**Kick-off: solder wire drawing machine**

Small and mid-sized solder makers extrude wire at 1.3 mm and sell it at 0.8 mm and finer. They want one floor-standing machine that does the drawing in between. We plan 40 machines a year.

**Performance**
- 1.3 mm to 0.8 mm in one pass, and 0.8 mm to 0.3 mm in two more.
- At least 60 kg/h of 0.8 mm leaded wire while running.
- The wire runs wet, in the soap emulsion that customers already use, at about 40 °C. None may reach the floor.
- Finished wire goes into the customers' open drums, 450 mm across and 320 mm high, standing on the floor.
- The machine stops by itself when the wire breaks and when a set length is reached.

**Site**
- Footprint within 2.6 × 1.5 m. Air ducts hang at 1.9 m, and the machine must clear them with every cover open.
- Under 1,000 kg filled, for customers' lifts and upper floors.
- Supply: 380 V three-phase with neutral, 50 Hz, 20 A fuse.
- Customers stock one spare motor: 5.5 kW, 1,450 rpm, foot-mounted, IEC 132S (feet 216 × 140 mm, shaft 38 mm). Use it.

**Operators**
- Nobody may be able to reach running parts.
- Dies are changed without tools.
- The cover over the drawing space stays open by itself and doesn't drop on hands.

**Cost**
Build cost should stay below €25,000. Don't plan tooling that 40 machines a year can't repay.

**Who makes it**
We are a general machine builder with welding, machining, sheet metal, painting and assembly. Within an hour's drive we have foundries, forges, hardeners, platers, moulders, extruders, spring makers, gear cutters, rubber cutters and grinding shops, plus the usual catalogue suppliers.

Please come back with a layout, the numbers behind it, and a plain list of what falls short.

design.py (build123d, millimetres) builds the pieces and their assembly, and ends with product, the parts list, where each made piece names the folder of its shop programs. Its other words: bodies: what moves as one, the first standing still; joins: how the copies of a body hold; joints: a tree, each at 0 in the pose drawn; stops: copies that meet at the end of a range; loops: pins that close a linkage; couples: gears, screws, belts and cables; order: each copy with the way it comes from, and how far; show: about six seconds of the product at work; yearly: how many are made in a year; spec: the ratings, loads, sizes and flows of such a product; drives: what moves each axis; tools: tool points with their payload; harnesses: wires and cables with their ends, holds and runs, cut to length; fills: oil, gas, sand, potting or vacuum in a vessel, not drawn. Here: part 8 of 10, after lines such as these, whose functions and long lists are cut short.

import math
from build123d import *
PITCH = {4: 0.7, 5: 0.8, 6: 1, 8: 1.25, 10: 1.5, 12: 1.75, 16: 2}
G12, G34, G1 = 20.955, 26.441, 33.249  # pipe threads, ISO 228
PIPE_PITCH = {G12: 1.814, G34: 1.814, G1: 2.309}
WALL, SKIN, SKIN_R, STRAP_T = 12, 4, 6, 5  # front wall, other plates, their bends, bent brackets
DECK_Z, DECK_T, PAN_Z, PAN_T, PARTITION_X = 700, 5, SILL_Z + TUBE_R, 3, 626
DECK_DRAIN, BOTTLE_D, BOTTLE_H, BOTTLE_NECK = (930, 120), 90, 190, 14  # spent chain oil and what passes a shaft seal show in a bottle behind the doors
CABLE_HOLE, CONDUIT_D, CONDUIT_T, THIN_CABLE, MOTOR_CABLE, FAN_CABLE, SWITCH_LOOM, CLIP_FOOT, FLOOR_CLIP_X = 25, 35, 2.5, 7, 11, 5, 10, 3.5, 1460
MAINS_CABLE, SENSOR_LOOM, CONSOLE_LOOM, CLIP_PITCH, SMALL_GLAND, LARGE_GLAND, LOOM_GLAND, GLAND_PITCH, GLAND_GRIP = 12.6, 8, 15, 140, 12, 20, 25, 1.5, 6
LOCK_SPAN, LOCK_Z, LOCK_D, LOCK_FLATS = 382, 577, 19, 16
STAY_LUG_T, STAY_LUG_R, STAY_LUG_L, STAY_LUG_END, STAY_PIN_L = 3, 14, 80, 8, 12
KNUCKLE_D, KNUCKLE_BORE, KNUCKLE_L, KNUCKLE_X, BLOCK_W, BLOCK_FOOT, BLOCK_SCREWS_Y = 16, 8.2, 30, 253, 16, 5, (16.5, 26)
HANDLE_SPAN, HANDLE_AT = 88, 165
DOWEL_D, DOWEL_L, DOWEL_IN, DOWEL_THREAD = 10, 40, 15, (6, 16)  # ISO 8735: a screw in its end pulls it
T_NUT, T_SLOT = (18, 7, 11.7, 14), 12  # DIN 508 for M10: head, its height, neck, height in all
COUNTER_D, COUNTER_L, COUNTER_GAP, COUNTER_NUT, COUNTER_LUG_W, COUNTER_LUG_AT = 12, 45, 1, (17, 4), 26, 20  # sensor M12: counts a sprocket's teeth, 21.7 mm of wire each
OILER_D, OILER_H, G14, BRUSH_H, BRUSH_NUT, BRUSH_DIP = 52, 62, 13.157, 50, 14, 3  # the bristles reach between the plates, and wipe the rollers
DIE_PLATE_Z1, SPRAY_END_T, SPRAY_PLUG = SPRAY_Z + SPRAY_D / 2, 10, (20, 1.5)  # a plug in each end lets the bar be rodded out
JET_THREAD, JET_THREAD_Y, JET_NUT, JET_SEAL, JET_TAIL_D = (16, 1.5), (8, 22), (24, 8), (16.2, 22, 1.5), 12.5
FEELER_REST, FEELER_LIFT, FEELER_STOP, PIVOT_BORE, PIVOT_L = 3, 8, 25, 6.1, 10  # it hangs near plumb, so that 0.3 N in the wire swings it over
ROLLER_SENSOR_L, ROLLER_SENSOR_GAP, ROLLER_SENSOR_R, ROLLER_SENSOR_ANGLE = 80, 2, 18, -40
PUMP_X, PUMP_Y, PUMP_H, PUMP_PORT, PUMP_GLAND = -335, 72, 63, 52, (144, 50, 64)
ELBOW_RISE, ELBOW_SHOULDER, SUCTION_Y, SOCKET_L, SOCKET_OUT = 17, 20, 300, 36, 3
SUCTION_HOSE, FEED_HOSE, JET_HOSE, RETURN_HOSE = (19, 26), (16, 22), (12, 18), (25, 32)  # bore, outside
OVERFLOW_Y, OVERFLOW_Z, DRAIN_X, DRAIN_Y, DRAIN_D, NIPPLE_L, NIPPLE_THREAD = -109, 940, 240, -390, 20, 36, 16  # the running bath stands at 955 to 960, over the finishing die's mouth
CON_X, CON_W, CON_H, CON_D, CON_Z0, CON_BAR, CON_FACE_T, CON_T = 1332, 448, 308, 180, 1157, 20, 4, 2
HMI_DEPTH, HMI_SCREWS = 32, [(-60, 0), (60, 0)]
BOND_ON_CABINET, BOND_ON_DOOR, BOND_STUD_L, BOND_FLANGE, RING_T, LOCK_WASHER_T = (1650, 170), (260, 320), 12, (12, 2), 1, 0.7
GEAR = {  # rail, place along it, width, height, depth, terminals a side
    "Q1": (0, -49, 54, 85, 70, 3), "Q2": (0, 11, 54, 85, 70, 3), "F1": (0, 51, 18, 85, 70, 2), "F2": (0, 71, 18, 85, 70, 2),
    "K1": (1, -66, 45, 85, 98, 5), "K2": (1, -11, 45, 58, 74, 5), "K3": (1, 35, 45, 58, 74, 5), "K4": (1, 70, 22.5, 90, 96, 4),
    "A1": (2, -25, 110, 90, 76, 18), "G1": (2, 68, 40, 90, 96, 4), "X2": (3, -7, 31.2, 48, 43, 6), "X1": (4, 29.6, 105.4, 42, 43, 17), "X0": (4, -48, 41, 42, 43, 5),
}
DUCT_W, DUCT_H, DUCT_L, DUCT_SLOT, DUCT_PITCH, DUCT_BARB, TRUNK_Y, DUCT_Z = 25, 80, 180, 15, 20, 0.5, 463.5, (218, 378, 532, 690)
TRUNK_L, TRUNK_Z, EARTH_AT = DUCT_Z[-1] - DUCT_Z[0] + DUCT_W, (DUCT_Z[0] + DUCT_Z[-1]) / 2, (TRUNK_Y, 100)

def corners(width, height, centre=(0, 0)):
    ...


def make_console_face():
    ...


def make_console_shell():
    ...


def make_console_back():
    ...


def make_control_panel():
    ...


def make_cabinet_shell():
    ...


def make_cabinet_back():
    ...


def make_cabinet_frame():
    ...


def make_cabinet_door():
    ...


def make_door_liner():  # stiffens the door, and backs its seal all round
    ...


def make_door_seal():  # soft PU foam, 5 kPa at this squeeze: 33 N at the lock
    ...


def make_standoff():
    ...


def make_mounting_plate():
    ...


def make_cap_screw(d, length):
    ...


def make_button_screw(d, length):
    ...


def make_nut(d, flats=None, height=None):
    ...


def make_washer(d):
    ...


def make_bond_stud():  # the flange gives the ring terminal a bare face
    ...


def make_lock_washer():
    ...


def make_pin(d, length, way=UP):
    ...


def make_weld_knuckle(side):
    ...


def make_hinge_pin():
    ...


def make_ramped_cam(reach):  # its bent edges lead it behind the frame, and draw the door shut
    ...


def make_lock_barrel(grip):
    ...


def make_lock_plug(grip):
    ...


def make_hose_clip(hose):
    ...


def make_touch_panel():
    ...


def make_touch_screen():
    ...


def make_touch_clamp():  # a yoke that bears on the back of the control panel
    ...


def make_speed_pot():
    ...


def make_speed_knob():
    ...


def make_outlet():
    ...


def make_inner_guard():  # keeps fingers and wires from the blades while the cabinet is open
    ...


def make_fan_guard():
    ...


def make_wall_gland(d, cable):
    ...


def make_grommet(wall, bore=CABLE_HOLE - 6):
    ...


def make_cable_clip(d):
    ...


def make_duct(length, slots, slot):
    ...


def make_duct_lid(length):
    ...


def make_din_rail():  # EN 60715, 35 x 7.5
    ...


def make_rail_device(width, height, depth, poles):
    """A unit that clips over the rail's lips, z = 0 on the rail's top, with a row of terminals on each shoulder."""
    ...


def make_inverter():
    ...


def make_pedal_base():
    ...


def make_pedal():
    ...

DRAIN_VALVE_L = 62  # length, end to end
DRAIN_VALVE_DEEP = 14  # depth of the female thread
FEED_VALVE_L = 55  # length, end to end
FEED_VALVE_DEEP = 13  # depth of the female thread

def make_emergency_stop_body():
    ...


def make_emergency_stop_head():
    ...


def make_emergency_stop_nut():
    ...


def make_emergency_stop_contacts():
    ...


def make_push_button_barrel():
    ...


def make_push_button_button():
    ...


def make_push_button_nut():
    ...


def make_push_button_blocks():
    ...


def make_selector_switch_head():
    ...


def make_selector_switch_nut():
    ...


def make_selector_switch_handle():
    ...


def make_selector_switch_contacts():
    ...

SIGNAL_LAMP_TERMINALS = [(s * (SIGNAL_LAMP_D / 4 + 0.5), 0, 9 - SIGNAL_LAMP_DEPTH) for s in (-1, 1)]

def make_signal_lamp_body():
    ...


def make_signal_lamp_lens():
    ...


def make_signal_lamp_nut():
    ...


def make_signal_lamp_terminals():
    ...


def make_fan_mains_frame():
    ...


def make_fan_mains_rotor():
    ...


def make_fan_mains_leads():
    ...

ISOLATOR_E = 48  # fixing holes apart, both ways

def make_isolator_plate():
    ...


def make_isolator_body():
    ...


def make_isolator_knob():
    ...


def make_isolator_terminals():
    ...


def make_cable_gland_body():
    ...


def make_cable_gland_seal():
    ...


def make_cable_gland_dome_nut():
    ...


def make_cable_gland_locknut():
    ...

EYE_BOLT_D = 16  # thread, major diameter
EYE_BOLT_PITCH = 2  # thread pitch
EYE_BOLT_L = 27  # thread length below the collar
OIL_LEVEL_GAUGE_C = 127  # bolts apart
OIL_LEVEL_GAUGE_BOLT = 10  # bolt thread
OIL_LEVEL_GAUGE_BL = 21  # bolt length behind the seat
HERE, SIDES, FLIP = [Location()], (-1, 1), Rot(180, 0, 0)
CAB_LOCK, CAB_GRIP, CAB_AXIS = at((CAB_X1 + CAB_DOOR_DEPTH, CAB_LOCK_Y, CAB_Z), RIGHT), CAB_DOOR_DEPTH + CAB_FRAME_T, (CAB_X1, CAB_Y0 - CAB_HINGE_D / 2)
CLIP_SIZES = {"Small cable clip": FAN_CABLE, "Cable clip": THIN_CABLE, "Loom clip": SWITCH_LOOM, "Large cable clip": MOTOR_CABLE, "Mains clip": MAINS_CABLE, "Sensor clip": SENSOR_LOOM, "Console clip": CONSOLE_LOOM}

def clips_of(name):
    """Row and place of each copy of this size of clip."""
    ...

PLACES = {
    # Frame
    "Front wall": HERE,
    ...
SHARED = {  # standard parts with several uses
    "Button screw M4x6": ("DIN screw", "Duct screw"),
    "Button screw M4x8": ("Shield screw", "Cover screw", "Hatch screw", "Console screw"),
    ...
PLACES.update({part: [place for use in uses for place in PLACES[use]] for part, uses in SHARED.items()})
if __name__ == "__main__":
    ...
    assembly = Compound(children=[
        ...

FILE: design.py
        *[place * piece for piece in [make_console_face()] for place in PLACES["Console face"]],  # Console face

        *[place * piece for piece in [make_console_shell()] for place in PLACES["Console shell"]],  # Console shell
        *[place * piece for piece in [make_control_panel()] for place in PLACES["Control panel"]],  # Control panel
        *[place * piece for piece in [make_console_back()] for place in PLACES["Console back"]],  # Console back
        *[place * piece for piece in [make_touch_panel()] for place in PLACES["Touch panel"]],  # Touch panel
        *[place * piece for piece in [make_touch_screen()] for place in PLACES["Touch screen"]],  # Touch screen
        *[place * piece for piece in [make_touch_clamp()] for place in PLACES["Touch clamp"]],  # Touch clamp
        *[place * piece for piece in [make_button_screw(4, 8)] for place in PLACES["Yoke screw"]],  # Yoke screw
        *[place * piece for piece in [make_signal_lamp_body()] for place in PLACES["Lamp body"]],  # Lamp body
        *[place * piece for piece in [make_signal_lamp_lens()] for place in PLACES["Alarm lens"]],  # Alarm lens
        *[place * piece for piece in [make_signal_lamp_lens()] for place in PLACES["Power lens"]],  # Power lens
        *[place * piece for piece in [make_signal_lamp_terminals()] for place in PLACES["Lamp terminals"]],  # Lamp terminals
        *[place * piece for piece in [make_signal_lamp_nut()] for place in PLACES["Lamp nut"]],  # Lamp nut
        *[place * piece for piece in [make_selector_switch_head()] for place in PLACES["Selector head"]],  # Selector head
        *[place * piece for piece in [make_selector_switch_handle()] for place in PLACES["Selector handle"]],  # Selector handle
        *[place * piece for piece in [make_selector_switch_nut()] for place in PLACES["Selector nut"]],  # Selector nut
        *[place * piece for piece in [make_selector_switch_contacts()] for place in PLACES["Selector contacts"]],  # Selector contacts
        *[place * piece for piece in [make_emergency_stop_body()] for place in PLACES["Stop body"]],  # Stop body
        *[place * piece for piece in [make_emergency_stop_head()] for place in PLACES["Stop head"]],  # Stop head
        *[place * piece for piece in [make_emergency_stop_nut()] for place in PLACES["Stop nut"]],  # Stop nut
        *[place * piece for piece in [make_emergency_stop_contacts()] for place in PLACES["Stop contacts"]],  # Stop contacts
        *[place * piece for piece in [make_push_button_barrel()] for place in PLACES["Run barrel"]],  # Run barrel
        *[place * piece for piece in [make_push_button_button()] for place in PLACES["Run button"]],  # Run button
        *[place * piece for piece in [make_push_button_nut()] for place in PLACES["Run nut"]],  # Run nut
        *[place * piece for piece in [make_push_button_blocks()] for place in PLACES["Run contacts"]],  # Run contacts
        *[place * piece for piece in [make_speed_pot()] for place in PLACES["Speed pot"]],  # Speed pot
        *[place * piece for piece in [make_nut(9, 12, 2)] for place in PLACES["Pot nut"]],  # Pot nut
        *[place * piece for piece in [make_pin(6, 24)] for place in PLACES["Pot shaft"]],  # Pot shaft
        *[place * piece for piece in [make_speed_knob()] for place in PLACES["Speed knob"]],  # Speed knob
        *[place * piece for piece in [make_outlet()] for place in PLACES["Outlet"]],  # Outlet
        *[place * piece for piece in [make_cabinet_shell()] for place in PLACES["Cabinet shell"]],  # Cabinet shell
        *[place * piece for piece in [make_cabinet_back()] for place in PLACES["Cabinet back"]],  # Cabinet back
        *[place * piece for piece in [make_cabinet_frame()] for place in PLACES["Cabinet frame"]],  # Cabinet frame
        *[place * piece for piece in [make_cabinet_door()] for place in PLACES["Cabinet door"]],  # Cabinet door
        *[place * piece for piece in [make_door_liner()] for place in PLACES["Door liner"]],  # Door liner
        *[place * piece for piece in [make_door_seal()] for place in PLACES["Door seal"]],  # Door seal
        *[place * piece for piece in [make_weld_knuckle(-1)] for place in PLACES["Frame knuckle"]],  # Frame knuckle
        *[place * piece for piece in [make_weld_knuckle(1)] for place in PLACES["Door knuckle"]],  # Door knuckle
        *[place * piece for piece in [make_hinge_pin()] for place in PLACES["Hinge pin"]],  # Hinge pin
        *[place * piece for piece in [make_lock_barrel(CAB_GRIP)] for place in PLACES["Cabinet lock barrel"]],  # Cabinet lock barrel
        *[place * piece for piece in [make_nut(LOCK_D, 22, 3)] for place in PLACES["Cabinet lock nut"]],  # Cabinet lock nut
        *[place * piece for piece in [make_lock_plug(CAB_GRIP)] for place in PLACES["Cabinet lock plug"]],  # Cabinet lock plug
        *[place * piece for piece in [make_ramped_cam(36)] for place in PLACES["Cabinet lock cam"]],  # Cabinet lock cam
        *[place * piece for piece in [make_standoff()] for place in PLACES["Standoff"]],  # Standoff
        *[place * piece for piece in [make_mounting_plate()] for place in PLACES["Mounting plate"]],  # Mounting plate
        *[place * piece for piece in [make_button_screw(6, 12)] for place in PLACES["Plate screw"]],  # Plate screw
        *[place * piece for piece in [make_din_rail()] for place in PLACES["DIN rail"]],  # DIN rail
        *[place * piece for piece in [make_inverter()] for place in PLACES["Inverter"]],  # Inverter
        *[place * piece for piece in [make_cap_screw(4, 10)] for place in PLACES["Inverter screw"]],  # Inverter screw
        *[place * piece for piece in [make_rail_device(*GEAR["Q1"][2:])] for place in PLACES["Drive breaker"]],  # Drive breaker
        *[place * piece for piece in [make_rail_device(*GEAR["Q2"][2:])] for place in PLACES["Pump breaker"]],  # Pump breaker
        *[place * piece for piece in [make_rail_device(*GEAR["F1"][2:])] for place in PLACES["Line breaker"]],  # Line breaker
        *[place * piece for piece in [make_rail_device(*GEAR["K1"][2:])] for place in PLACES["Drive contactor"]],  # Drive contactor
        *[place * piece for piece in [make_rail_device(*GEAR["K2"][2:])] for place in PLACES["Small contactor"]],  # Small contactor
        *[place * piece for piece in [make_rail_device(*GEAR["K4"][2:])] for place in PLACES["Safety relay"]],  # Safety relay
        *[place * piece for piece in [make_rail_device(*GEAR["A1"][2:])] for place in PLACES["Controller"]],  # Controller
        *[place * piece for piece in [make_rail_device(*GEAR["G1"][2:])] for place in PLACES["Power supply"]],  # Power supply
        *[place * piece for piece in [make_rail_device(*GEAR["X2"][2:])] for place in PLACES["Control terminals"]],  # Control terminals
        *[place * piece for piece in [make_rail_device(*GEAR["X1"][2:])] for place in PLACES["Power terminals"]],  # Power terminals
        *[place * piece for piece in [make_rail_device(*GEAR["X0"][2:])] for place in PLACES["Mains terminals"]],  # Mains terminals
        *[place * piece for piece in [make_duct(DUCT_L, [k * DUCT_PITCH for k in range(-4, 5)], DUCT_SLOT)] for place in PLACES["Duct"]],  # Duct
        *[place * piece for piece in [make_duct(TRUNK_L, [z - TRUNK_Z for z in DUCT_Z], DUCT_W)] for place in PLACES["Trunk duct"]],  # Trunk duct
        *[place * piece for piece in [make_duct_lid(DUCT_L)] for place in PLACES["Duct lid"]],  # Duct lid
        *[place * piece for piece in [make_duct_lid(TRUNK_L)] for place in PLACES["Trunk lid"]],  # Trunk lid
        *[place * piece for piece in [make_bond_stud()] for place in PLACES["Earth stud"]],  # Earth stud
        *[place * piece for piece in [make_bond_stud()] for place in PLACES["Bond stud"]],  # Bond stud
        *[place * piece for piece in [make_lock_washer()] for place in PLACES["Earth washer"]],  # Earth washer
        *[place * piece for piece in [make_nut(6)] for place in PLACES["Earth nut"]],  # Earth nut
        *[place * piece for piece in [make_fan_mains_frame()] for place in PLACES["Fan frame"]],  # Fan frame
        *[place * piece for piece in [make_fan_mains_rotor()] for place in PLACES["Fan rotor"]],  # Fan rotor
        *[place * piece for piece in [make_fan_mains_leads()] for place in PLACES["Fan leads"]],  # Fan leads
        *[place * piece for piece in [make_fan_guard()] for place in PLACES["Fan guard"]],  # Fan guard
        *[place * piece for piece in [make_inner_guard()] for place in PLACES["Inner guard"]],  # Inner guard
        *[place * piece for piece in [make_cap_screw(4, 50)] for place in PLACES["Fan screw"]],  # Fan screw
        *[place * piece for piece in [make_nut(4)] for place in PLACES["Fan nut"]],  # Fan nut
        *[place * piece for piece in [make_cable_gland_body()] for place in PLACES["Gland body"]],  # Gland body
        *[place * piece for piece in [make_cable_gland_seal()] for place in PLACES["Gland seal"]],  # Gland seal
        *[place * piece for piece in [make_cable_gland_dome_nut()] for place in PLACES["Gland dome"]],  # Gland dome
        *[place * piece for piece in [make_cable_gland_locknut()] for place in PLACES["Gland nut"]],  # Gland nut
        *[place * piece for piece in [make_isolator_plate()] for place in PLACES["Isolator plate"]],  # Isolator plate
        *[place * piece for piece in [make_isolator_body()] for place in PLACES["Isolator body"]],  # Isolator body
        *[place * piece for piece in [make_isolator_knob()] for place in PLACES["Isolator knob"]],  # Isolator knob
        *[place * piece for piece in [make_isolator_terminals()] for place in PLACES["Isolator terminals"]],  # Isolator terminals
        *[place * piece for piece in [make_button_screw(4, 12)] for place in PLACES["Isolator screw"]],  # Isolator screw
        *[place * piece for piece in [make_wall_gland(SMALL_GLAND, THIN_CABLE)] for place in PLACES["Pedal gland"]],  # Pedal gland
        *[place * piece for piece in [make_wall_gland(LARGE_GLAND, SENSOR_LOOM)] for place in PLACES["Sensor gland"]],  # Sensor gland
        *[place * piece for piece in [make_wall_gland(SMALL_GLAND, THIN_CABLE)] for place in PLACES["Small gland"]],  # Small gland
        *[place * piece for piece in [make_wall_gland(LARGE_GLAND, SWITCH_LOOM)] for place in PLACES["Large gland"]],  # Large gland
        *[place * piece for piece in [make_wall_gland(LOOM_GLAND, CONSOLE_LOOM)] for place in PLACES["Loom gland"]],  # Loom gland
        *[place * piece for piece in [make_grommet(SKIN)] for place in PLACES["Wall grommet"]],  # Wall grommet
        *[place * piece for piece in [make_grommet(SKIN, 10)] for place in PLACES["Narrow grommet"]],  # Narrow grommet
        *[place * piece for piece in [make_grommet(PAN_T)] for place in PLACES["Partition grommet"]],  # Partition grommet
        *[place * piece for piece in [make_cable_clip(THIN_CABLE)] for place in PLACES["Cable clip"]],  # Cable clip
        *[place * piece for piece in [make_cable_clip(FAN_CABLE)] for place in PLACES["Small cable clip"]],  # Small cable clip
        *[place * piece for piece in [make_cable_clip(SWITCH_LOOM)] for place in PLACES["Loom clip"]],  # Loom clip
        *[place * piece for piece in [make_cable_clip(MOTOR_CABLE)] for place in PLACES["Large cable clip"]],  # Large cable clip
        *[place * piece for piece in [make_cable_clip(MAINS_CABLE)] for place in PLACES["Mains clip"]],  # Mains clip
        *[place * piece for piece in [make_cable_clip(SENSOR_LOOM)] for place in PLACES["Sensor clip"]],  # Sensor clip
        *[place * piece for piece in [make_cable_clip(CONSOLE_LOOM)] for place in PLACES["Console clip"]],  # Console clip
        *[place * piece for piece in [make_pedal_base()] for place in PLACES["Pedal base"]],  # Pedal base
        *[place * piece for piece in [make_pedal()] for place in PLACES["Pedal"]],  # Pedal
        *[place * piece for piece in [make_button_screw(4, 6)] for place in PLACES["Button screw M4x6"]],  # Button screw M4x6
        *[place * piece for piece in [make_button_screw(4, 8)] for place in PLACES["Button screw M4x8"]],  # Button screw M4x8
        *[place * piece for piece in [make_button_screw(4, 16)] for place in PLACES["Button screw M4x16"]],  # Button screw M4x16
        *[place * piece for piece in [make_button_screw(5, 10)] for place in PLACES["Button screw M5x10"]],  # Button screw M5x10
        *[place * piece for piece in [make_cap_screw(6, 16)] for place in PLACES["Cap screw M6x16"]],  # Cap screw M6x16
        *[place * piece for piece in [make_cap_screw(8, 16)] for place in PLACES["Cap screw M8x16"]],  # Cap screw M8x16
        *[place * piece for piece in [make_cap_screw(8, 20)] for place in PLACES["Cap screw M8x20"]],  # Cap screw M8x20
        *[place * piece for piece in [make_cap_screw(8, 35)] for place in PLACES["Cap screw M8x35"]],  # Cap screw M8x35
        *[place * piece for piece in [make_nut(4)] for place in PLACES["Nut M4"]],  # Nut M4
        *[place * piece for piece in [make_washer(6)] for place in PLACES["Washer M6"]],  # Washer M6
        *[place * piece for piece in [make_washer(10)] for place in PLACES["Washer M10"]],  # Washer M10
        *[place * piece for piece in [make_hose_clip(FEED_HOSE[1])] for place in PLACES["Pressure hose clip"]],  # Pressure hose clip
    ])


# ---------------------------------------------------------------- Pieces

S235, DC01, C45, ALLOY, IRON = "mild steel S235", "steel DC01", "steel C45", "alloy steel 42CrMo4", "cast iron"
INOX, ALUMINIUM = "stainless steel 304", "aluminium 6061-T6"
WHITE, BLACK, RED, OXIDE_RED, YELLOW = "white paint", "black paint", "#a3182b paint", "#7c231c paint", "yellow plastic"
STEEL, BRIGHT, POLISHED, BLACKENED = "steel", "stainless steel", "polished stainless steel", "blackened steel"
DOOR_HINGE, WELD_HINGE, FLUSH_LATCH = "cabinet butt hinge 40 x 40", "weld-on hinge 12 x 60 with loose pin", "flush cabinet latch 28 x 92 with swing handle"
PANEL_LOCK, CABINET_LOCK = "cam lock 19 x 12 with two keys", "cam lock 19 x 20"
MAIN_MOTOR, EMULSION_PUMP = "IEC foot motor 132S B3, 5.5 kW, 1450 rpm, 380/660 V", "close-coupled pump with motor, 380 V 370 W, 2800 rpm, 25 l/min at 1.5 bar"
SMALL_VALVE, LARGE_VALVE = "ball valve G1/2, female, lever, DN 15, 30 bar", "ball valve G3/4, female, lever, DN 20, 30 bar"
RUBBER_WHEEL, TOUCH_PANEL = "rubber-tyred wheel 120 x 40 with iron centre and cap", "touch panel 7 inch, cut-out 192 x 138, 24 V"
LAMP, PUMP_SWITCH = "signal lamp 22 mm, LED, 24 V AC/DC, screw terminals", "selector switch 22 mm, off and on, with a clip-on contact block, 1 NO"
EMERGENCY_STOP, PUSH_BUTTON = "emergency stop button 22 mm, 40 mm head, twist release, 2 NC", "industrial push button 22 mm, momentary, flush, 1 NO"
POTENTIOMETER, FOOT_SWITCH = "panel potentiometer 10 kOhm, shaft 6", "foot switch 250 V 10 A, momentary, 1 NO"
CABINET_FAN, MAINS_GLAND = "axial fan with shaded-pole motor, 120 x 120 x 38, 230 V 20 W, 160 m3/h", "cable gland M20 x 1.5, cable 7 to 13 mm, nylon, IP68"
MAIN_SWITCH, WELD_STUD = "main switch 400 V 32 A, 3-pole, rotary cam type, padlockable when off, plate 64 x 64", "flanged earthing weld stud M6 x 12"
WET_BEARING = {"bought": "BEARING 608", "material": "stainless steel 440C", "finish": BRIGHT}  # with rubber seals on both sides
SUNK_BEARING = {"bought": "BEARING 608", "material": "ceramic ZrO2", "finish": "white ceramic"}  # for immersion: rings and balls of zirconia, cage and seals of PTFE, no grease
CHAIN_IDLER = "idler sprocket 08B-2, 15 teeth, on sealed ball bearings, for an M10 bolt"
GAS_SPRING = "pulling gas spring with eyes 10/28, damped, stroke 100, length 340 to 440, 200 N drawn in and 260 N drawn out"


def made(folder, material, finish, **more):
    return {"folder": folder, "material": material, "finish": finish, **more}


def standard(name):
    return {"bought": name}


def stainless(name):
    return {"bought": name, "material": INOX, "finish": BRIGHT}


def unit(name, material, finish, grams, *threads, **more):
    return {"bought": name, "material": material, "finish": finish, "grams": grams, **({"threads": list(threads)} if threads else {}), **more}


def switchgear(name, grams):
    return unit(name, "PA6-GF30 V0", "light grey plastic", grams)


def thread(male, d, pitch, z0, z1, x=0, y=0):
    return {"male": male, "d": d, "pitch": pitch, "from": [x, y, z0], "to": [x, y, z1]}


def pipe(male, d, z0, z1):
    return thread(male, d, PIPE_PITCH[d], z0, z1)


def valve_threads(d, length, deep):
    return [{**pipe(False, d, 0, 0), "from": [s * length / 2, 0, 0], "to": [s * (length / 2 - deep), 0, 0]} for s in SIDES]


PIECES = {
    # Frame
    "Front wall": made("front_wall", S235, WHITE),
    "Rear wall": made("rear_wall", S235, WHITE),
    "Left side": made("left_side", S235, WHITE),
    "Right side": made("right_side", S235, WHITE),
    "Top plate": made("top_plate", S235, WHITE),
    "Deck": made("deck", S235, WHITE),
    "Belt kerb": made("belt_kerb", S235, WHITE),
    "Belt shield": made("belt_shield", DC01, WHITE),
    "Catch bottle": unit("oil catch bottle 1 litre, G3/4 neck", "HDPE", "clear", 90, pipe(False, G34, 0, -BOTTLE_NECK)),
    "Base pan": made("base_pan", S235, WHITE),
    "Partition": made("partition", S235, WHITE),
    "Bulkhead": made("bulkhead", S235, WHITE),
    "Leg": made("leg", S235, WHITE),
    "Foot": made("foot", S235, WHITE),
    "Levelling screw": standard("ISO4017 M12x35"),
    "Levelling nut": standard("ISO4035 M12"),
    "Rail": made("rail", S235, WHITE),
    "Door rail": made("door_rail", S235, WHITE),
    "Bearer": made("bearer", S235, WHITE),
    "Motor bar": made("motor_bar", S235, WHITE),
    "Housing pad": made("housing_pad", S235, WHITE),
    "Lifting beam": made("lifting_beam", S235, WHITE),
    "Eye bolt": unit("eye bolt DIN580 M16, 700 kg, steel C15E, zinc-plated", "forged steel C15E", "zinc steel", 273, thread(True, EYE_BOLT_D, EYE_BOLT_PITCH, -EYE_BOLT_L, 0)),
    "Conduit": made("conduit", S235, WHITE),
    "Shelf": made("shelf", S235, WHITE),
    # Doors and covers
    "Left door": made("left_door", DC01, WHITE),
    "Right door": made("right_door", DC01, WHITE),
    "Door post": made("door_post", S235, WHITE),
    "Door tab": made("door_tab", DC01, WHITE),
    "Fixed leaf": unit(DOOR_HINGE, "zinc", BLACK, 25),
    "Door leaf": unit(DOOR_HINGE, "zinc", BLACK, 25),
    "Hinge screw": standard("ISO10642 M5x16"),
    "Leaf screw": standard("ISO10642 M5x12"),
    "Leaf nut": standard("ISO4032 M5"),
    "Latch case": unit(FLUSH_LATCH, "zinc", "chrome", 110),
    "Latch clamp": unit(FLUSH_LATCH, DC01, "zinc steel", 30),
    "Latch handle": unit(FLUSH_LATCH, "zinc", "chrome", 30),
    "Latch cam": unit(FLUSH_LATCH, C45, "zinc steel", 25),
    "Door catch": unit("magnetic door catch, 40 N", "PA6", "black plastic", 30),
    "Catch screw": standard("ISO4762 M4x20"),
    "Louvred panel": made("louvred_panel", DC01, WHITE),
    "Panel hook": made("panel_hook", DC01, WHITE),
    "Panel stop": made("panel_stop", S235, WHITE),
    "Panel lock barrel": unit(PANEL_LOCK, "zinc", "chrome", 20, thread(True, LOCK_D, 1, 0, -WALL)),
    "Panel lock nut": unit(PANEL_LOCK, DC01, "zinc steel", 4, thread(False, LOCK_D, 1, 0, 3)),
    "Panel lock plug": unit(PANEL_LOCK, "zinc", "chrome", 10),
    "Panel lock cam": unit(PANEL_LOCK, DC01, "zinc steel", 10),
    "Lock keys": unit(PANEL_LOCK, "brass", "black plastic", 20),
    "Chain cover": made("chain_cover", DC01, WHITE),
    "Motor cover": made("motor_cover", DC01, WHITE),
    "Hatch cover": made("hatch_cover", S235, WHITE),
    # Tank and lid
    "Tank shell": made("tank_shell", S235, WHITE, inside=OXIDE_RED),
    "Tank back": made("tank_back", S235, OXIDE_RED),
    "Hinge rail": made("hinge_rail", S235, WHITE),
    "Tank rim": made("tank_rim", S235, WHITE),
    "Apron flange": made("apron_flange", S235, WHITE),
    "Apron gasket": made("apron_gasket", "rubber NBR", "black rubber"),
    "Apron": made("apron", S235, WHITE),
    "Apron screw": stainless("ISO7380 M6x16"),  # set in thread sealant, like all screws that are tapped through the tank
    "Lid": made("lid", INOX, POLISHED),
    "Right cheek": made("right_cheek", INOX, POLISHED),
    "Left cheek": made("left_cheek", INOX, POLISHED),
    "Lid trim": unit("edge trim with sealing fin, for 1.5 sheet, 740 long", "rubber NBR", "black rubber", 50),
    "Lid rib": made("lid_rib", INOX, POLISHED),
    "Lid knuckle": made("lid_knuckle", INOX, POLISHED),
    "Hinge block": made("hinge_block", INOX, BRIGHT),
    "Block screw": stainless("ISO4762 M5x10"),
    "Lid pivot": unit("shoulder screw 8 x 30, M6, ISO 7379, A2", INOX, BRIGHT, 20, thread(True, 6, 1, -KNUCKLE_L, -KNUCKLE_L - 11)),
    "Lid handle": unit("bow handle 10 x 88, M5", INOX, POLISHED, 85, *[thread(False, 5, 0.8, 0, 12, s * HANDLE_SPAN / 2) for s in SIDES]),
    "Lid rest": made("lid_rest", S235, WHITE),
    "Buffer": unit("rubber buffer 25 x 20, stud M6", "rubber", "black rubber", 18, thread(True, 6, 1, 0, -10)),
    "Stay lug": made("stay_lug", S235, WHITE),
    "Gas spring tube": unit(GAS_SPRING, S235, BLACK, 400),
    "Gas spring rod": unit(GAS_SPRING, C45, "chrome", 145),
    "Stay washer": stainless("ISO7089 M8"),
    "Stay pin": unit("shoulder screw 8 x 12, M6, ISO 7379, A2", INOX, BRIGHT, 12, thread(True, 6, 1, -STAY_PIN_L, -STAY_PIN_L - 11)),
    "Stay nut": stainless("ISO7040 M6"),
    "Lid switch": unit("guard-locking safety switch 24 V, spring-locked, solenoid and key release, 1000 N", "PBT-GF30", "light grey plastic", 190),
    "Switch screw": stainless("ISO7380 M4x25"),
    "Lid tongue": unit("tongue actuator for a guard lock", INOX, BRIGHT, 45),
    # Cones and their spindles
    "Spindle housing": made("spindle_housing", IRON, "grey paint"),
    "Housing washer": standard("ISO7089 M12"),
    "Housing bolt": standard("ISO4017 M12x35"),
    "Housing dowel": unit("dowel pin ISO 8735 10 x 40, with pulling thread M6 and air flat", "hardened steel", STEEL, 21, thread(False, DOWEL_THREAD[0], PITCH[6], DOWEL_L, DOWEL_L - DOWEL_THREAD[1])),
    "Cone shaft": made("cone_shaft", C45, STEEL),
    "Cone bearing inner": standard("BEARING 6207"),
    "Cone bearing outer": standard("BEARING 6207"),
    "Seal cap": made("seal_cap", INOX, BRIGHT),
    "Cap O-ring": standard("ORING 104x4"),
    "Lip seal": unit("shaft seal 45 x 62 x 8, NBR", "rubber NBR", "black rubber", 20),
    "Screw seal": unit("flat sealing ring DIN 7603 8 x 12 x 1, copper, for M8", "copper", "copper", 0.5),
    "Seal cap screw": stainless("ISO4762 M8x45"),
    "Slinger": made("slinger", "stainless steel 420", BRIGHT),
    "Sleeve O-ring": standard("ORING 35x2"),
    "Cone key": unit("round-ended key 8 x 7 x 50 to DIN 6885", C45, STEEL, 21),
    "Cone": made("cone", ALLOY, "chrome", inside=BLACKENED),  # the hollow is masked, and keeps the black skin of its oil quench
    "End washer": made("end_washer", INOX, BLACKENED),
    "End bolt": {**stainless("ISO4017 M12x30"), "finish": BLACKENED},
    "Rear cap": made("rear_cap", C45, BLACKENED),
    "Cone spacer": made("cone_spacer", C45, BLACKENED),
    # Belt and chain drive
    "Motor housing": unit(MAIN_MOTOR, "aluminium", "grey paint", 28560),
    "Motor cowl": unit(MAIN_MOTOR, "mild steel", BLACK, 1260),
    "Motor shaft": unit(MAIN_MOTOR, C45, STEEL, 12180),
    "Motor plate": made("motor_plate", S235, WHITE),
    "Jack stud": standard("ROD M16x130"),
    "Jack nut": standard("ISO4032 M16"),
    "Motor bolt": standard("ISO4017 M10x45"),
    "Motor nut": standard("ISO7040 M10"),
    "Motor pulley": made("motor_pulley", IRON, BLACKENED),
    "Motor set screw": standard("ISO4026 M8x12"),
    "Cone pulley": made("cone_pulley", IRON, BLACKENED),
    "V-belt": unit("V-belt SPZ 1600", "rubber CR", "black rubber", 115),
    "Large key": unit("round-ended key 10 x 8 x 32 to DIN 6885", C45, STEEL, 19),
    "Small key": unit("round-ended key 8 x 7 x 32 to DIN 6885", C45, STEEL, 13),
    "Cone sprocket": unit("sprocket 08B-2, 20 teeth, bore 35 with keyway", C45, BLACKENED, 770),
    "Take-off sprocket": unit("sprocket 08B-2, 19 teeth, bore 35 with keyway", C45, BLACKENED, 720),
    "Capstan sprocket": unit("sprocket 08B-2, 25 teeth, bore 30 with keyway", C45, BLACKENED, 1150),
    "Relay sprocket": unit("sprocket 08B-2, 20 teeth, bore 30 with keyway", C45, BLACKENED, 850),
    "Traction sprocket": unit("sprocket 08B-2, 19 teeth, bore 30 with keyway", C45, BLACKENED, 800),
    "Cone chain": unit("roller chain 08B-2, 82 links", "steel", BLACKENED, 1400),
    "Capstan chain": unit("roller chain 08B-2, 88 links", "steel", BLACKENED, 1500),
    "Traction chain": unit("roller chain 08B-2, 96 links", "steel", BLACKENED, 1640),
    "Take-up plate": made("take_up_plate", S235, BLACKENED),
    "Take-up screw": standard("ISO7380 M8x20"),
    "Take-up nut": unit("T-slot nut DIN 508 M10 x 12", C45, BLACKENED, 22, thread(False, 10, PITCH[10], -T_NUT[1], T_NUT[3] - T_NUT[1])),
    "Short take-up post": made("short_take_up_post", C45, BLACKENED),
    "Long take-up post": made("long_take_up_post", C45, BLACKENED),
    "Idler core": unit(CHAIN_IDLER, "bearing steel 100Cr6", STEEL, 40),
    "Idler sprocket": unit(CHAIN_IDLER, C45, BLACKENED, 300),
    "Short take-up bolt": standard("ISO4017 M10x50"),
    "Long take-up bolt": standard("ISO4017 M10x90"),
    "Oiler hanger": made("oiler_hanger", S235, WHITE),
    "Oiler bracket": made("oiler_bracket", S235, WHITE),
    "Oiler screw": standard("ISO4017 M6x12"),
    "Chain oiler": unit("single-point lubricator 60 ml, chain oil, G1/4", "PET", "#d9a441 plastic", 115, thread(True, G14, 1.337, 0, -12)),
    "Oil brush": unit("round oiling brush 25, G1/4", "PA6", "black plastic", 12, thread(False, G14, 1.337, 0, -11)),
    "Counter lug": made("counter_lug", S235, WHITE),
    "Count sensor": unit("gear-tooth sensor M12 x 1, 24 V PNP, 15 kHz", "brass", "nickel", 45, thread(True, COUNTER_D, 1, 0, COUNTER_L - 5)),
    "Sensor nut": unit("thin nut M12 x 1", "brass", "nickel", 4, thread(False, COUNTER_D, 1, 0, COUNTER_NUT[1])),
    # Dies, guides and spray bar
    "Die plate": made("die_plate", INOX, BLACKENED),
    "Die plate gasket": made("die_plate_gasket", "rubber NBR", "black rubber"),
    "Die holder": made("die_holder", C45, BLACKENED),
    "Die": unit("wire drawing die, tungsten carbide, 12 x 10", "tungsten carbide", BLACKENED, 15),
    "Die end plate": made("die_end_plate", S235, BLACKENED),
    "End plate screw": stainless("ISO7380 M8x16"),
    "Finishing ledge": made("finishing_ledge", S235, WHITE),
    "Finishing holder": made("finishing_holder", C45, BLACKENED),
    "Finishing die": unit("wire drawing die, diamond nib, case 25 x 15", INOX, BRIGHT, 55),
    "Die seal": made("die_seal", "foam", "light grey rubber"),
    "Finishing screw": {**standard("ISO4762 M5x16"), "finish": BLACKENED},
    "Front tank post": made("front_tank_post", S235, OXIDE_RED),
    "Rear tank post": made("rear_tank_post", S235, OXIDE_RED),
    "Wire pulley": made("wire_pulley", "acetal (POM)", "black plastic"),
    "Entry pulley": made("entry_pulley", "acetal (POM)", "black plastic"),
    "Wire bearing inner": WET_BEARING,
    "Wire bearing outer": WET_BEARING,
    "Tank bearing inner": SUNK_BEARING,
    "Tank bearing outer": SUNK_BEARING,
    "Wire circlip": unit("bore circlip DIN 472 22 x 1, stainless, groove 23 x 1.1", "stainless spring steel 301", BRIGHT, 1, flexible=True),
    "Pulley spacer": made("pulley_spacer", INOX, BRIGHT),
    "Feeler screw": stainless("ISO4762 M8x20"),
    "Entry nut": stainless("ISO4032 M8"),
    "Eyelet": unit("ceramic wire guide eyelet 4 x 12", "ceramic Al2O3", "white ceramic", 12),
    "Inlet bracket": made("inlet_bracket", S235, WHITE),
    "Inlet screw": stainless("ISO4762 M6x12"),
    "Feeler": made("feeler", S235, WHITE),
    "Feeler pivot": unit("shoulder screw 6 x 10, M5, ISO 7379, A2", INOX, BRIGHT, 6, thread(True, 5, 0.8, -PIVOT_L, -PIVOT_L - 9.5)),
    "Feeler stop": standard("ISO2338 5x12"),
    "Break sensor": unit("inductive proximity switch, block form, 24 V PNP, 8 mm", "PBT-GF30", "black plastic", 40),
    "Sensor screw": stainless("ISO7380 M4x20"),
    "Spray bar": made("spray_bar", INOX, WHITE),
    "Spray bar end": made("spray_bar_end", INOX, WHITE),
    "Spray bar plug": unit("hexagon socket pipe plug DIN 906 M20 x 1.5, A2", INOX, BRIGHT, 20, thread(True, *SPRAY_PLUG, 0, SPRAY_END_T)),
    "Spray set screw": stainless("ISO4026 M5x10"),
    "Nozzle": made("nozzle", INOX, WHITE),
    "Nozzle plate": made("nozzle_plate", INOX, WHITE),
    "Feed pipe": made("feed_pipe", INOX, BRIGHT),
    "Finishing jet": made("finishing_jet", INOX, BRIGHT, threads=[thread(True, *JET_THREAD, *JET_THREAD_Y)]),
    "Jet seal": unit("flat sealing ring DIN 7603 16 x 22 x 1.5, copper, for M16", "copper", "copper", 2.3),
    "Jet nut": stainless("ISO4035 M16x1.5"),
    # Capstan, traction wheel and pressure lever
    "Quill": made("quill", C45, BLACKENED),
    "Quill flange": made("quill_flange", S235, WHITE),
    "Traction flange": made("traction_flange", S235, WHITE),
    "Wheel shaft": made("wheel_shaft", C45, STEEL),
    "Quill bearing inner": standard("BEARING 6206"),
    "Quill bearing outer": standard("BEARING 6206"),
    "Quill circlip": unit("bore circlip DIN 472 62 x 2, groove 65 x 2.15", "spring steel", BLACKENED, 12, flexible=True),
    "Quill spacer": made("quill_spacer", C45, BLACKENED),
    "Wheel spacer": made("wheel_spacer", C45, BLACKENED),
    "Cord pulley": made("cord_pulley", ALUMINIUM, "aluminium"),
    "Cord set screw": standard("ISO4026 M4x10"),
    "Wheel hub": made("wheel_hub", IRON, RED),
    "Capstan ring": made("capstan_ring", ALLOY, STEEL),
    "Traction ring": made("traction_ring", ALLOY, STEEL),
    "Hub washer": made("hub_washer", C45, RED),
    "Hub screw": {**standard("ISO10642 M8x25"), "finish": RED},
    "Roller post": made("roller_post", INOX, BRIGHT),
    "Guide pulley": made("guide_pulley", ALUMINIUM, "aluminium"),
    "Guide bearing inner": standard("BEARING 608"),
    "Guide bearing outer": standard("BEARING 608"),
    "Guide circlip": unit("bore circlip DIN 472 22 x 1, groove 23 x 1.1", "spring steel", BLACKENED, 1, flexible=True),
    "Roller screw": standard("ISO4762 M8x75"),
    "Roller magnet": standard("MAGNET 5x3"),
    "Roller sensor": unit("Hall sensor M12 x 1, 80 long, 24 V PNP, 5 kHz", "brass", "nickel", 60, thread(True, COUNTER_D, 1, 0, ROLLER_SENSOR_L - 5)),
    "Lever bush": made("lever_bush", "phosphor bronze", "bronze"),
    "Lever shaft": made("lever_shaft", INOX, BRIGHT),
    "Lever hub": made("lever_hub", INOX, BRIGHT),
    "Lever": made("lever", INOX, BRIGHT),
    "Lever lug": made("lever_lug", INOX, BRIGHT),
    "Wheel axle": made("wheel_axle", INOX, BRIGHT),
    "Lever crank": made("lever_crank", INOX, BRIGHT),
    "Crank pin": unit("slotted spring pin ISO 8752 6 x 30, heavy duty, 26.04 kN", "spring steel", "oiled spring steel", 3.9),
    "Lever stop": made("lever_stop", S235, WHITE),
    "Lever magnet": unit("deep pot magnet 16 x 20, NdFeB in a brass case, 180 N", "brass", "brass", 30),
    "Pressure hub": unit(RUBBER_WHEEL, IRON, RED, 1300),
    "Pressure tyre": unit(RUBBER_WHEEL, "rubber", "black rubber", 270),
    "Pressure cap": unit(RUBBER_WHEEL, "PA6", "#a3182b plastic", 3),
    "Wheel bearing inner": standard("BEARING 6001"),
    "Wheel bearing outer": standard("BEARING 6001"),
    "Wheel circlip": unit("shaft circlip DIN 471 12 x 1, groove 11.5 x 1.1", "spring steel", BLACKENED, 0.5, flexible=True),
    # Coiler
    "Coiler bracket": made("coiler_bracket", S235, WHITE),
    "Coiler clamp": made("coiler_clamp", S235, WHITE),
    "Clamp screw": stainless("ISO4762 M6x25"),
    "Coiler spindle": made("coiler_spindle", C45, WHITE),
    "Coiler bearing inner": standard("BEARING 6003"),
    "Coiler bearing outer": standard("BEARING 6003"),
    "Coiler circlip": unit("shaft circlip DIN 471 17 x 1, groove 16.2 x 1.1", "spring steel", BLACKENED, 1, flexible=True),
    "Coiler pulley": made("coiler_pulley", ALUMINIUM, WHITE),
    "Coiler cap": made("coiler_cap", S235, WHITE),
    "Coiler cap screw": stainless("ISO7380 M4x10"),
    "Coiler tube": made("coiler_tube", INOX, WHITE),
    "Spout eyelet": unit("ceramic wire guide eyelet 10 x 15, flanged", "ceramic Al2O3", "white ceramic", 5),
    "Tube set screw": standard("ISO4026 M5x8"),
    "Idler plate": made("idler_plate", S235, WHITE),
    "Idler plate screw": stainless("ISO7380 M5x12"),
    "Left idler post": made("left_idler_post", S235, WHITE),
    "Right idler post": made("right_idler_post", S235, WHITE),
    "Idler screw": standard("ISO4762 M8x16"),
    "Round belt": unit("round belt 5 mm, polyurethane, welded endless, 1400 long", "TPE", "#e0483c rubber", 35),
    # Lubricant circuit
    "Reservoir shell": made("reservoir_shell", S235, WHITE),
    "Reservoir end": made("reservoir_end", S235, WHITE),
    "Suction end": made("suction_end", S235, WHITE),
    "Baffle": made("baffle", S235, WHITE),
    "Reservoir lid": made("reservoir_lid", DC01, WHITE),
    "Weld nut": unit("hexagon weld nut M5 to DIN 929", S235, WHITE, 2, thread(False, 5, PITCH[5], 0, 4)),
    "Small socket": made("small_socket", S235, WHITE, threads=[pipe(False, G34, 0, SOCKET_L)]),
    "Large socket": made("large_socket", S235, WHITE, threads=[pipe(False, G1, 0, SOCKET_L)]),
    "Heater": unit("screw-in heater G1, 230 V 1000 W, with thermostat and thermal cut-out", INOX, BRIGHT, 700, pipe(True, G1, 0, -16)),
    "Drain plug": unit("screw plug G3/4 with seal", "steel", "zinc steel", 75, pipe(True, G34, 0, -14)),
    "Level gauge": unit("oil level gauge 127 mm centres, M10", "aluminium and clear pa6", "black", 149, *[thread(True, OIL_LEVEL_GAUGE_BOLT, 1.5, 0, -OIL_LEVEL_GAUGE_BL, y=s * OIL_LEVEL_GAUGE_C / 2) for s in SIDES]),
    "Gauge seal": unit("sealing ring DIN 7603 A 10 x 16 x 1.5", "copper", "copper", 1.6),
    "Gauge nut": stainless("ISO4032 M10"),
    "Strainer": unit("suction strainer G3/4", INOX, BRIGHT, 200, pipe(True, G34, 0, -12)),
    "Suction elbow": unit("elbow hose fitting G3/4 x 19", "brass", "brass", 150, pipe(True, G34, 0, -12)),
    "Suction hose": unit("suction hose 19 x 26, NBR", "rubber NBR", "light grey rubber", 45),
    "Suction tail": unit("hose fitting G3/4 x 19", "brass", "brass", 90, pipe(True, G34, 0, -11)),
    "Suction clip": unit("worm drive hose clip 20 to 32", INOX, BRIGHT, 15),
    "Pump head": unit(EMULSION_PUMP, INOX, BRIGHT, 1600, pipe(False, G12, PUMP_PORT, PUMP_PORT - 14), {**pipe(False, G34, 0, 0), "from": [0, PUMP_PORT, 0], "to": [0, PUMP_PORT - 14, 0]}),
    "Pump motor": unit(EMULSION_PUMP, "aluminium", BLACK, 5000),
    "Pump rotor": unit(EMULSION_PUMP, INOX, BRIGHT, 320),
    "Pump bolt": standard("ISO4017 M6x20"),
    "Pump nut": standard("ISO7040 M6"),
    "Feed elbow": unit("elbow G1/2, male both ends", INOX, BRIGHT, 110, pipe(True, G12, 0, -12), {**pipe(True, G12, 0, 0), "from": [ELBOW_SHOULDER, 0, ELBOW_RISE], "to": [ELBOW_SHOULDER + 12, 0, ELBOW_RISE]}),
    "Feed valve body": unit(SMALL_VALVE, "brass", "nickel", 170, *valve_threads(G12, FEED_VALVE_L, FEED_VALVE_DEEP)),
    "Feed valve handle": unit(SMALL_VALVE, "steel", YELLOW, 50),
    "Feed tail": unit("hose fitting G1/2 x 16", "brass", "nickel", 60, pipe(True, G12, 0, -11)),
    "Feed hose": unit("pressure hose 16 x 22, NBR, 10 bar", "rubber NBR", "light grey rubber", 300),
    "Wall union": made("wall_union", INOX, WHITE),
    "Link hose": unit("pressure hose 16 x 22, NBR, 10 bar, 343 long", "rubber NBR", "light grey rubber", 81),
    "Hose tee": unit("reducing hose tee 16 x 12 x 16", "brass", "brass", 120),
    "Spray hose": unit("pressure hose 16 x 22, NBR, 10 bar, 295 long", "rubber NBR", "light grey rubber", 70),
    "Jet hose": unit("pressure hose 12 x 18, NBR, 10 bar, 620 long", "rubber NBR", "light grey rubber", 115),
    "Jet clip": unit("worm drive hose clip 12 to 22", INOX, BRIGHT, 13),
    "Overflow elbow": unit("elbow hose fitting G1 x 25", "PP", "white plastic", 30, pipe(True, G1, 0, -12)),
    "Return hose": unit("return hose 25 x 32, NBR", "rubber NBR", "light grey rubber", 300),
    "Return clip": unit("worm drive hose clip 25 to 40", INOX, BRIGHT, 17),
    "Drain nipple": made("drain_nipple", S235, WHITE, threads=[pipe(True, G34, NIPPLE_L - NIPPLE_THREAD, NIPPLE_L)]),
    "Drain valve body": unit(LARGE_VALVE, "brass", "brass", 260, *valve_threads(G34, DRAIN_VALVE_L, DRAIN_VALVE_DEEP)),
    "Drain valve handle": unit(LARGE_VALVE, "steel", YELLOW, 70),
    # Console
    "Console plinth": made("console_plinth", DC01, WHITE),
    "Console rail": made("console_rail", S235, WHITE),
    "Console stile": made("console_stile", S235, WHITE),
    "Console face": made("console_face", S235, WHITE),
    "Console shell": made("console_shell", DC01, WHITE),
    "Control panel": made("control_panel", DC01, "#cdbba4 paint"),
    "Console back": made("console_back", DC01, WHITE),
    "Touch panel": unit(TOUCH_PANEL, "PC-ABS V0", "#7d9cc0 plastic", 520, *[thread(False, 4, 0.7, -HMI_DEPTH, 9 - HMI_DEPTH, *p) for p in HMI_SCREWS]),
    "Touch screen": unit(TOUCH_PANEL, "glass", "#6a6668 plastic", 50),
    "Touch clamp": unit(TOUCH_PANEL, DC01, "zinc steel", 120),
    "Yoke screw": standard("ISO7380 M4x8"),

    "Lamp body": unit(LAMP, "PA6", "black plastic", 11.3, thread(True, 22, 1.5, 0, -27.3), *[thread(False, 3, 0.5, z, z + 7, x, y) for x, y, z in SIGNAL_LAMP_TERMINALS]),
    "Alarm lens": unit(LAMP, "PC", "#7a1a20 plastic", 3.6),
    "Power lens": unit(LAMP, "PC", "white plastic", 3.6),
    "Lamp terminals": unit(LAMP, "zinc steel", "zinc steel", 2.4, *[thread(True, 3, 0.5, z, z + 5, x, y) for x, y, z in SIGNAL_LAMP_TERMINALS]),
    "Lamp nut": unit(LAMP, "PA6", "black plastic", 2, thread(False, 22, 1.5, -2, -7)),
    "Selector head": unit(PUMP_SWITCH, "PA6", "black plastic", 12, thread(True, 22, 1.5, -2, -16)),
    "Selector handle": unit(PUMP_SWITCH, "PA6", "black plastic", 7),
    "Selector nut": unit(PUMP_SWITCH, "PA6", "grey plastic", 2.5, thread(False, 22, 1.5, -2, -6.9)),
    "Selector contacts": unit(PUMP_SWITCH, "PA6", "grey plastic", 20),
    "Stop body": unit(EMERGENCY_STOP, "PA6", "black plastic", 14, thread(True, 22, 1.5, -13, -0.5)),
    "Stop head": unit(EMERGENCY_STOP, "PA6", "red plastic", 14),
    "Stop nut": unit(EMERGENCY_STOP, "PA6", "grey plastic", 4, thread(False, 22, 1.5, -8, -2)),
    "Stop contacts": unit(EMERGENCY_STOP, "PA6", "grey plastic", 28),
    "Run barrel": unit(PUSH_BUTTON, "PA66", "grey plastic", 12, thread(True, 22, 1.5, -1, -14)),
    "Run button": unit(PUSH_BUTTON, "PC", YELLOW, 2.5),
    "Run nut": unit(PUSH_BUTTON, "PA66", "grey plastic", 3, thread(False, 22, 1.5, -2, -7)),
    "Run contacts": unit(PUSH_BUTTON, "PA66", "grey plastic", 19),
    "Speed pot": unit(POTENTIOMETER, "steel", "zinc steel", 20, thread(True, 9, 0.75, -CON_T, 6)),
    "Pot nut": unit(POTENTIOMETER, "brass", "nickel", 1, thread(False, 9, 0.75, 0, 2)),
    "Pot shaft": unit(POTENTIOMETER, "aluminium", "aluminium", 2),
    "Speed knob": unit("fluted control knob 30, push-on, 6 shaft", "ABS", "black plastic", 7),
    "Outlet": unit("service socket 86 x 86, 250 V 10 A", "PC V0", "white plastic", 90),
    # Electrical cabinet
    "Cabinet shell": made("cabinet_shell", DC01, WHITE),
    "Cabinet back": made("cabinet_back", DC01, WHITE),
    "Cabinet frame": made("cabinet_frame", S235, WHITE),
    "Cabinet door": made("cabinet_door", DC01, WHITE),
    "Door liner": made("door_liner", S235, WHITE),
    "Door seal": made("door_seal", "foam", "black rubber"),
    "Frame knuckle": unit(WELD_HINGE, S235, WHITE, 20),
    "Door knuckle": unit(WELD_HINGE, S235, WHITE, 20),
    "Hinge pin": unit(WELD_HINGE, S235, WHITE, 15),
    "Cabinet lock barrel": unit(CABINET_LOCK, "zinc", "chrome", 30, thread(True, LOCK_D, 1, 0, -CAB_GRIP)),
    "Cabinet lock nut": unit(CABINET_LOCK, DC01, "zinc steel", 4, thread(False, LOCK_D, 1, 0, 3)),
    "Cabinet lock plug": unit(CABINET_LOCK, "zinc", "chrome", 13),
    "Cabinet lock cam": unit(CABINET_LOCK, DC01, "zinc steel", 10),
    "Standoff": made("standoff", S235, WHITE),
    "Mounting plate": made("mounting_plate", "galvanised steel DX51D", "zinc steel"),
    "Plate screw": standard("ISO7380 M6x12"),
    "DIN rail": unit("top-hat rail EN 60715 35 x 7.5, 190 long", "steel", "zinc steel", 65),
    "Inverter": unit("frequency inverter 7.5 kW, 400 V, 17 A, 220 W loss, fan-cooled, 150 x 232 x 232", "PC-ABS V0", "dark grey plastic", 3600),
    "Inverter screw": standard("ISO4762 M4x10"),
    "Drive breaker": switchgear("circuit breaker 3-pole C20 400 V", 310),
    "Pump breaker": switchgear("motor protection breaker 3-pole 1 to 1.6 A 400 V", 310),
    "Line breaker": switchgear("residual-current circuit breaker (RCBO) 1P+N C6 30 mA 230 V, 18 wide", 130),
    "Drive contactor": switchgear("rail contactor 25 A, 3 poles and 1 NC, coil 24 V DC", 480),
    "Small contactor": switchgear("rail contactor 9 A (20 A resistive), 3 poles and 1 NO, coil 24 V DC", 240),
    "Safety relay": switchgear("two-channel safety relay 24 V, 22.5 wide", 200),
    "Controller": switchgear("compact PLC 24 V, 14 inputs, 10 relay outputs, RS-485", 600),
    "Power supply": switchgear("rail power supply 230 V to 24 V, 2.5 A 60 W", 330),
    "Control terminals": switchgear("row of 6 rail terminals 2.5 mm2 24 A", 45),
    "Power terminals": switchgear("row of 17 rail terminals 4 mm2 32 A", 150),
    "Mains terminals": switchgear("mains inlet terminal block, 5-pole, 6 mm2 41 A 400 V, finger-safe", 80),
    "Duct": unit("slotted wiring duct 25 x 80, halogen-free, 180 long", "PC-ABS V0", "grey plastic", 50),
    "Trunk duct": unit(f"wiring duct 25 x 80, halogen-free, {TRUNK_L} long, opened at the branches", "PC-ABS V0", "grey plastic", 160),
    "Duct lid": unit("clip-on lid for a 25 mm wiring duct, 180 long", "PC-ABS V0", "grey plastic", 10),
    "Trunk lid": unit(f"clip-on lid for a 25 mm wiring duct, {TRUNK_L} long", "PC-ABS V0", "grey plastic", 28),
    "Earth stud": unit(WELD_STUD, S235, STEEL, 3, thread(True, 6, PITCH[6], 0, BOND_STUD_L)),
    "Bond stud": unit(WELD_STUD, S235, STEEL, 3, thread(True, 6, PITCH[6], 0, BOND_STUD_L)),
    "Earth washer": unit("toothed lock washer M6, DIN 6798", "spring steel", "zinc steel", 0.3),
    "Earth nut": standard("ISO4032 M6"),
    "Fan frame": unit(CABINET_FAN, "die-cast aluminium", BLACK, 341),
    "Fan rotor": unit(CABINET_FAN, "steel hub with pa6 blades", "dark grey plastic", 209),
    "Fan leads": unit(CABINET_FAN, "copper wire in pvc", "black plastic", 0.3),
    "Fan guard": unit("filter guard for a 120 fan", "ABS V0", "black plastic", 60),
    "Inner guard": unit("stamped finger guard for a 120 fan", DC01, "zinc steel", 45),
    "Fan screw": standard("ISO4762 M4x50"),
    "Fan nut": standard("ISO4032 M4"),
    "Gland body": unit(MAINS_GLAND, "PA6", "black plastic", 6.5, thread(True, 20, 1.5, 1, -8)),
    "Gland seal": unit(MAINS_GLAND, "rubber", "black rubber", 2.1),
    "Gland dome": unit(MAINS_GLAND, "PA6", "black plastic", 4.2),
    "Gland nut": unit(MAINS_GLAND, "PA6", "black plastic", 2, thread(False, 20, 1.5, -2, -8)),
    "Isolator plate": unit(MAIN_SWITCH, "ABS", YELLOW, 20),
    "Isolator body": unit(MAIN_SWITCH, "PA6", "black plastic", 144, *[thread(False, 4, 0.7, -2, -14, *p) for p in corners(ISOLATOR_E, ISOLATOR_E)]),
    "Isolator knob": unit(MAIN_SWITCH, "PA6", "red plastic", 16),
    "Isolator terminals": unit(MAIN_SWITCH, "zinc steel", "zinc steel", 12),
    "Isolator screw": standard("ISO7380 M4x12"),
    "Pedal gland": unit("cable gland M12 x 1.5, cable 4 to 7 mm, nylon", "PA6", "black plastic", 4, thread(True, SMALL_GLAND, GLAND_PITCH, 0, -8)),
    "Sensor gland": unit("cable gland M20 x 1.5, cable 5 to 9 mm, nylon, IP68", "PA6", "black plastic", 10, thread(True, LARGE_GLAND, GLAND_PITCH, 0, -8)),
    "Small gland": unit("cable gland M12 x 1.5, cable 4 to 7 mm, nylon, IP68", "PA6", "black plastic", 4, thread(True, SMALL_GLAND, GLAND_PITCH, 0, -8)),
    "Large gland": unit("cable gland M20 x 1.5, cable 6 to 12 mm, nylon, IP68", "PA6", "black plastic", 10, thread(True, LARGE_GLAND, GLAND_PITCH, 0, -8)),
    "Loom gland": unit("cable gland M25 x 1.5, cable 13 to 18 mm, nylon, IP68", "PA6", "black plastic", 18, thread(True, LOOM_GLAND, GLAND_PITCH, 0, -8)),
    "Wall grommet": unit("rubber grommet 25 x 19 for a 4 mm wall", "rubber", "black rubber", 3),
    "Narrow grommet": unit("rubber grommet 25 x 10 for a 4 mm wall", "rubber", "black rubber", 5),
    "Partition grommet": unit("rubber grommet 25 x 19 for a 3 mm wall", "rubber", "black rubber", 3),
    "Cable clip": unit("self-adhesive cable clip 7 mm", "PA6", "white plastic", 1.5),
    "Small cable clip": unit("self-adhesive cable clip 5 mm", "PA6", "white plastic", 1.4),
    "Loom clip": unit("self-adhesive cable clip 10 mm", "PA6", "white plastic", 1.7),
    "Large cable clip": unit("self-adhesive cable clip 11 mm", "PA6", "white plastic", 1.8),
    "Mains clip": unit("self-adhesive cable clip 13 mm", "PA6", "white plastic", 2.2),
    "Sensor clip": unit("self-adhesive cable clip 8 mm", "PA6", "white plastic", 1.6),
    "Console clip": unit("self-adhesive cable clip 15 mm", "PA6", "white plastic", 2.5),
    "Pedal base": unit(FOOT_SWITCH, "aluminium", "#8f8c82 paint", 450),
    "Pedal": unit(FOOT_SWITCH, "aluminium", "#b9b4a6 paint", 300),
    # Standard parts with several uses
    "Button screw M4x6": standard("ISO7380 M4x6"),
    "Button screw M4x8": stainless("ISO7380 M4x8"),
    "Button screw M4x16": stainless("ISO7380 M4x16"),
    "Button screw M5x10": stainless("ISO7380 M5x10"),
    "Cap screw M6x16": stainless("ISO4762 M6x16"),
    "Cap screw M8x16": stainless("ISO4762 M8x16"),
    "Cap screw M8x20": standard("ISO4762 M8x20"),
    "Cap screw M8x35": stainless("ISO4762 M8x35"),
    "Nut M4": stainless("ISO4032 M4"),
    "Washer M6": standard("ISO7089 M6"),
    "Washer M10": standard("ISO7089 M10"),
    "Pressure hose clip": unit("worm drive hose clip 16 to 27", INOX, BRIGHT, 14),
}


# ---------------------------------------------------------------- How they hold together and move

def numbered(*names):
    return [copy for name in names for copy in ([f"{name}-{k + 1}" for k in range(len(PLACES[name]))] if name in PLACES else [name])]


SHARED_COPY = {use: copy for part, uses in SHARED.items() for use, copy in zip(numbered(*uses), numbered(part))}


def every(*names):
    """The copies of these pieces, or of these uses of a standard part; a name with a number is that copy alone."""
    return [SHARED_COPY.get(copy, copy) for copy in numbered(*names)]


def nth(number, *names):
    return [f"{name}-{number}" for name in names]


def stuck(*rows):
    """The clips of these rows."""
    return [f"{name}-{k}" for row in rows for name in CLIP_SIZES for k, (its_row, _) in enumerate(clips_of(name), 1) if its_row == row]


def joined(how, first, *others):
    """Joins each copy of the others to the first, whose copies are taken in turn."""
    bases = every(first)
    return [[copy, bases[k % len(bases)], how] for name in others for k, copy in enumerate(every(name))]


def origin(place):
    return [round(v, 3) for v in place.position]


def facing(place):
    return [round(v, 6) for v in Plane(place).z_dir]


def hinge(body, place, on="frame", **more):
    return {"name": body, "type": "hinge", "on": on, "moves": body, "at": origin(place), "axis": facing(place), **more}


def slide(body, place, **more):
    return {**hinge(body, place, **more), "type": "slide"}


def belted(follows, drive, ratio, wheels, belt, **more):
    return {"follows": follows, "drive": drive, "ratio": ratio, "between": wheels, "belt": belt, **more}


def cone_spindle(k):
    return nth(k, "Cone shaft", "Cone", "Cone key", "Slinger", "Sleeve O-ring", "Cone spacer", "Cone sprocket", "Large key", "Cone bearing inner", "End washer", "End bolt") + nth(k + 2, "Large key", "Cone bearing inner") + nth(k + 4, "End washer", "End bolt")


def wheel_spindle(k):
    return nth(k, "Wheel shaft", "Wheel hub", "Hub washer", "Hub screw", "Wheel spacer", "Quill spacer", "Small key", "Quill bearing inner") + nth(k + 2, "Small key", "Quill bearing inner", "End washer", "End bolt")


IDLER_NAMES, PULLEY_NAMES = ("cone chain idler", "capstan chain idler", "traction chain idler"), ("feeler pulley", "front tank pulley", "rear tank pulley", "entry pulley")
PULLEY_BEARINGS = (("Wire bearing", 1), ("Tank bearing", 1), ("Tank bearing", 2), ("Wire bearing", 2))
PULLEY_COPIES = every("Wire pulley", "Entry pulley")
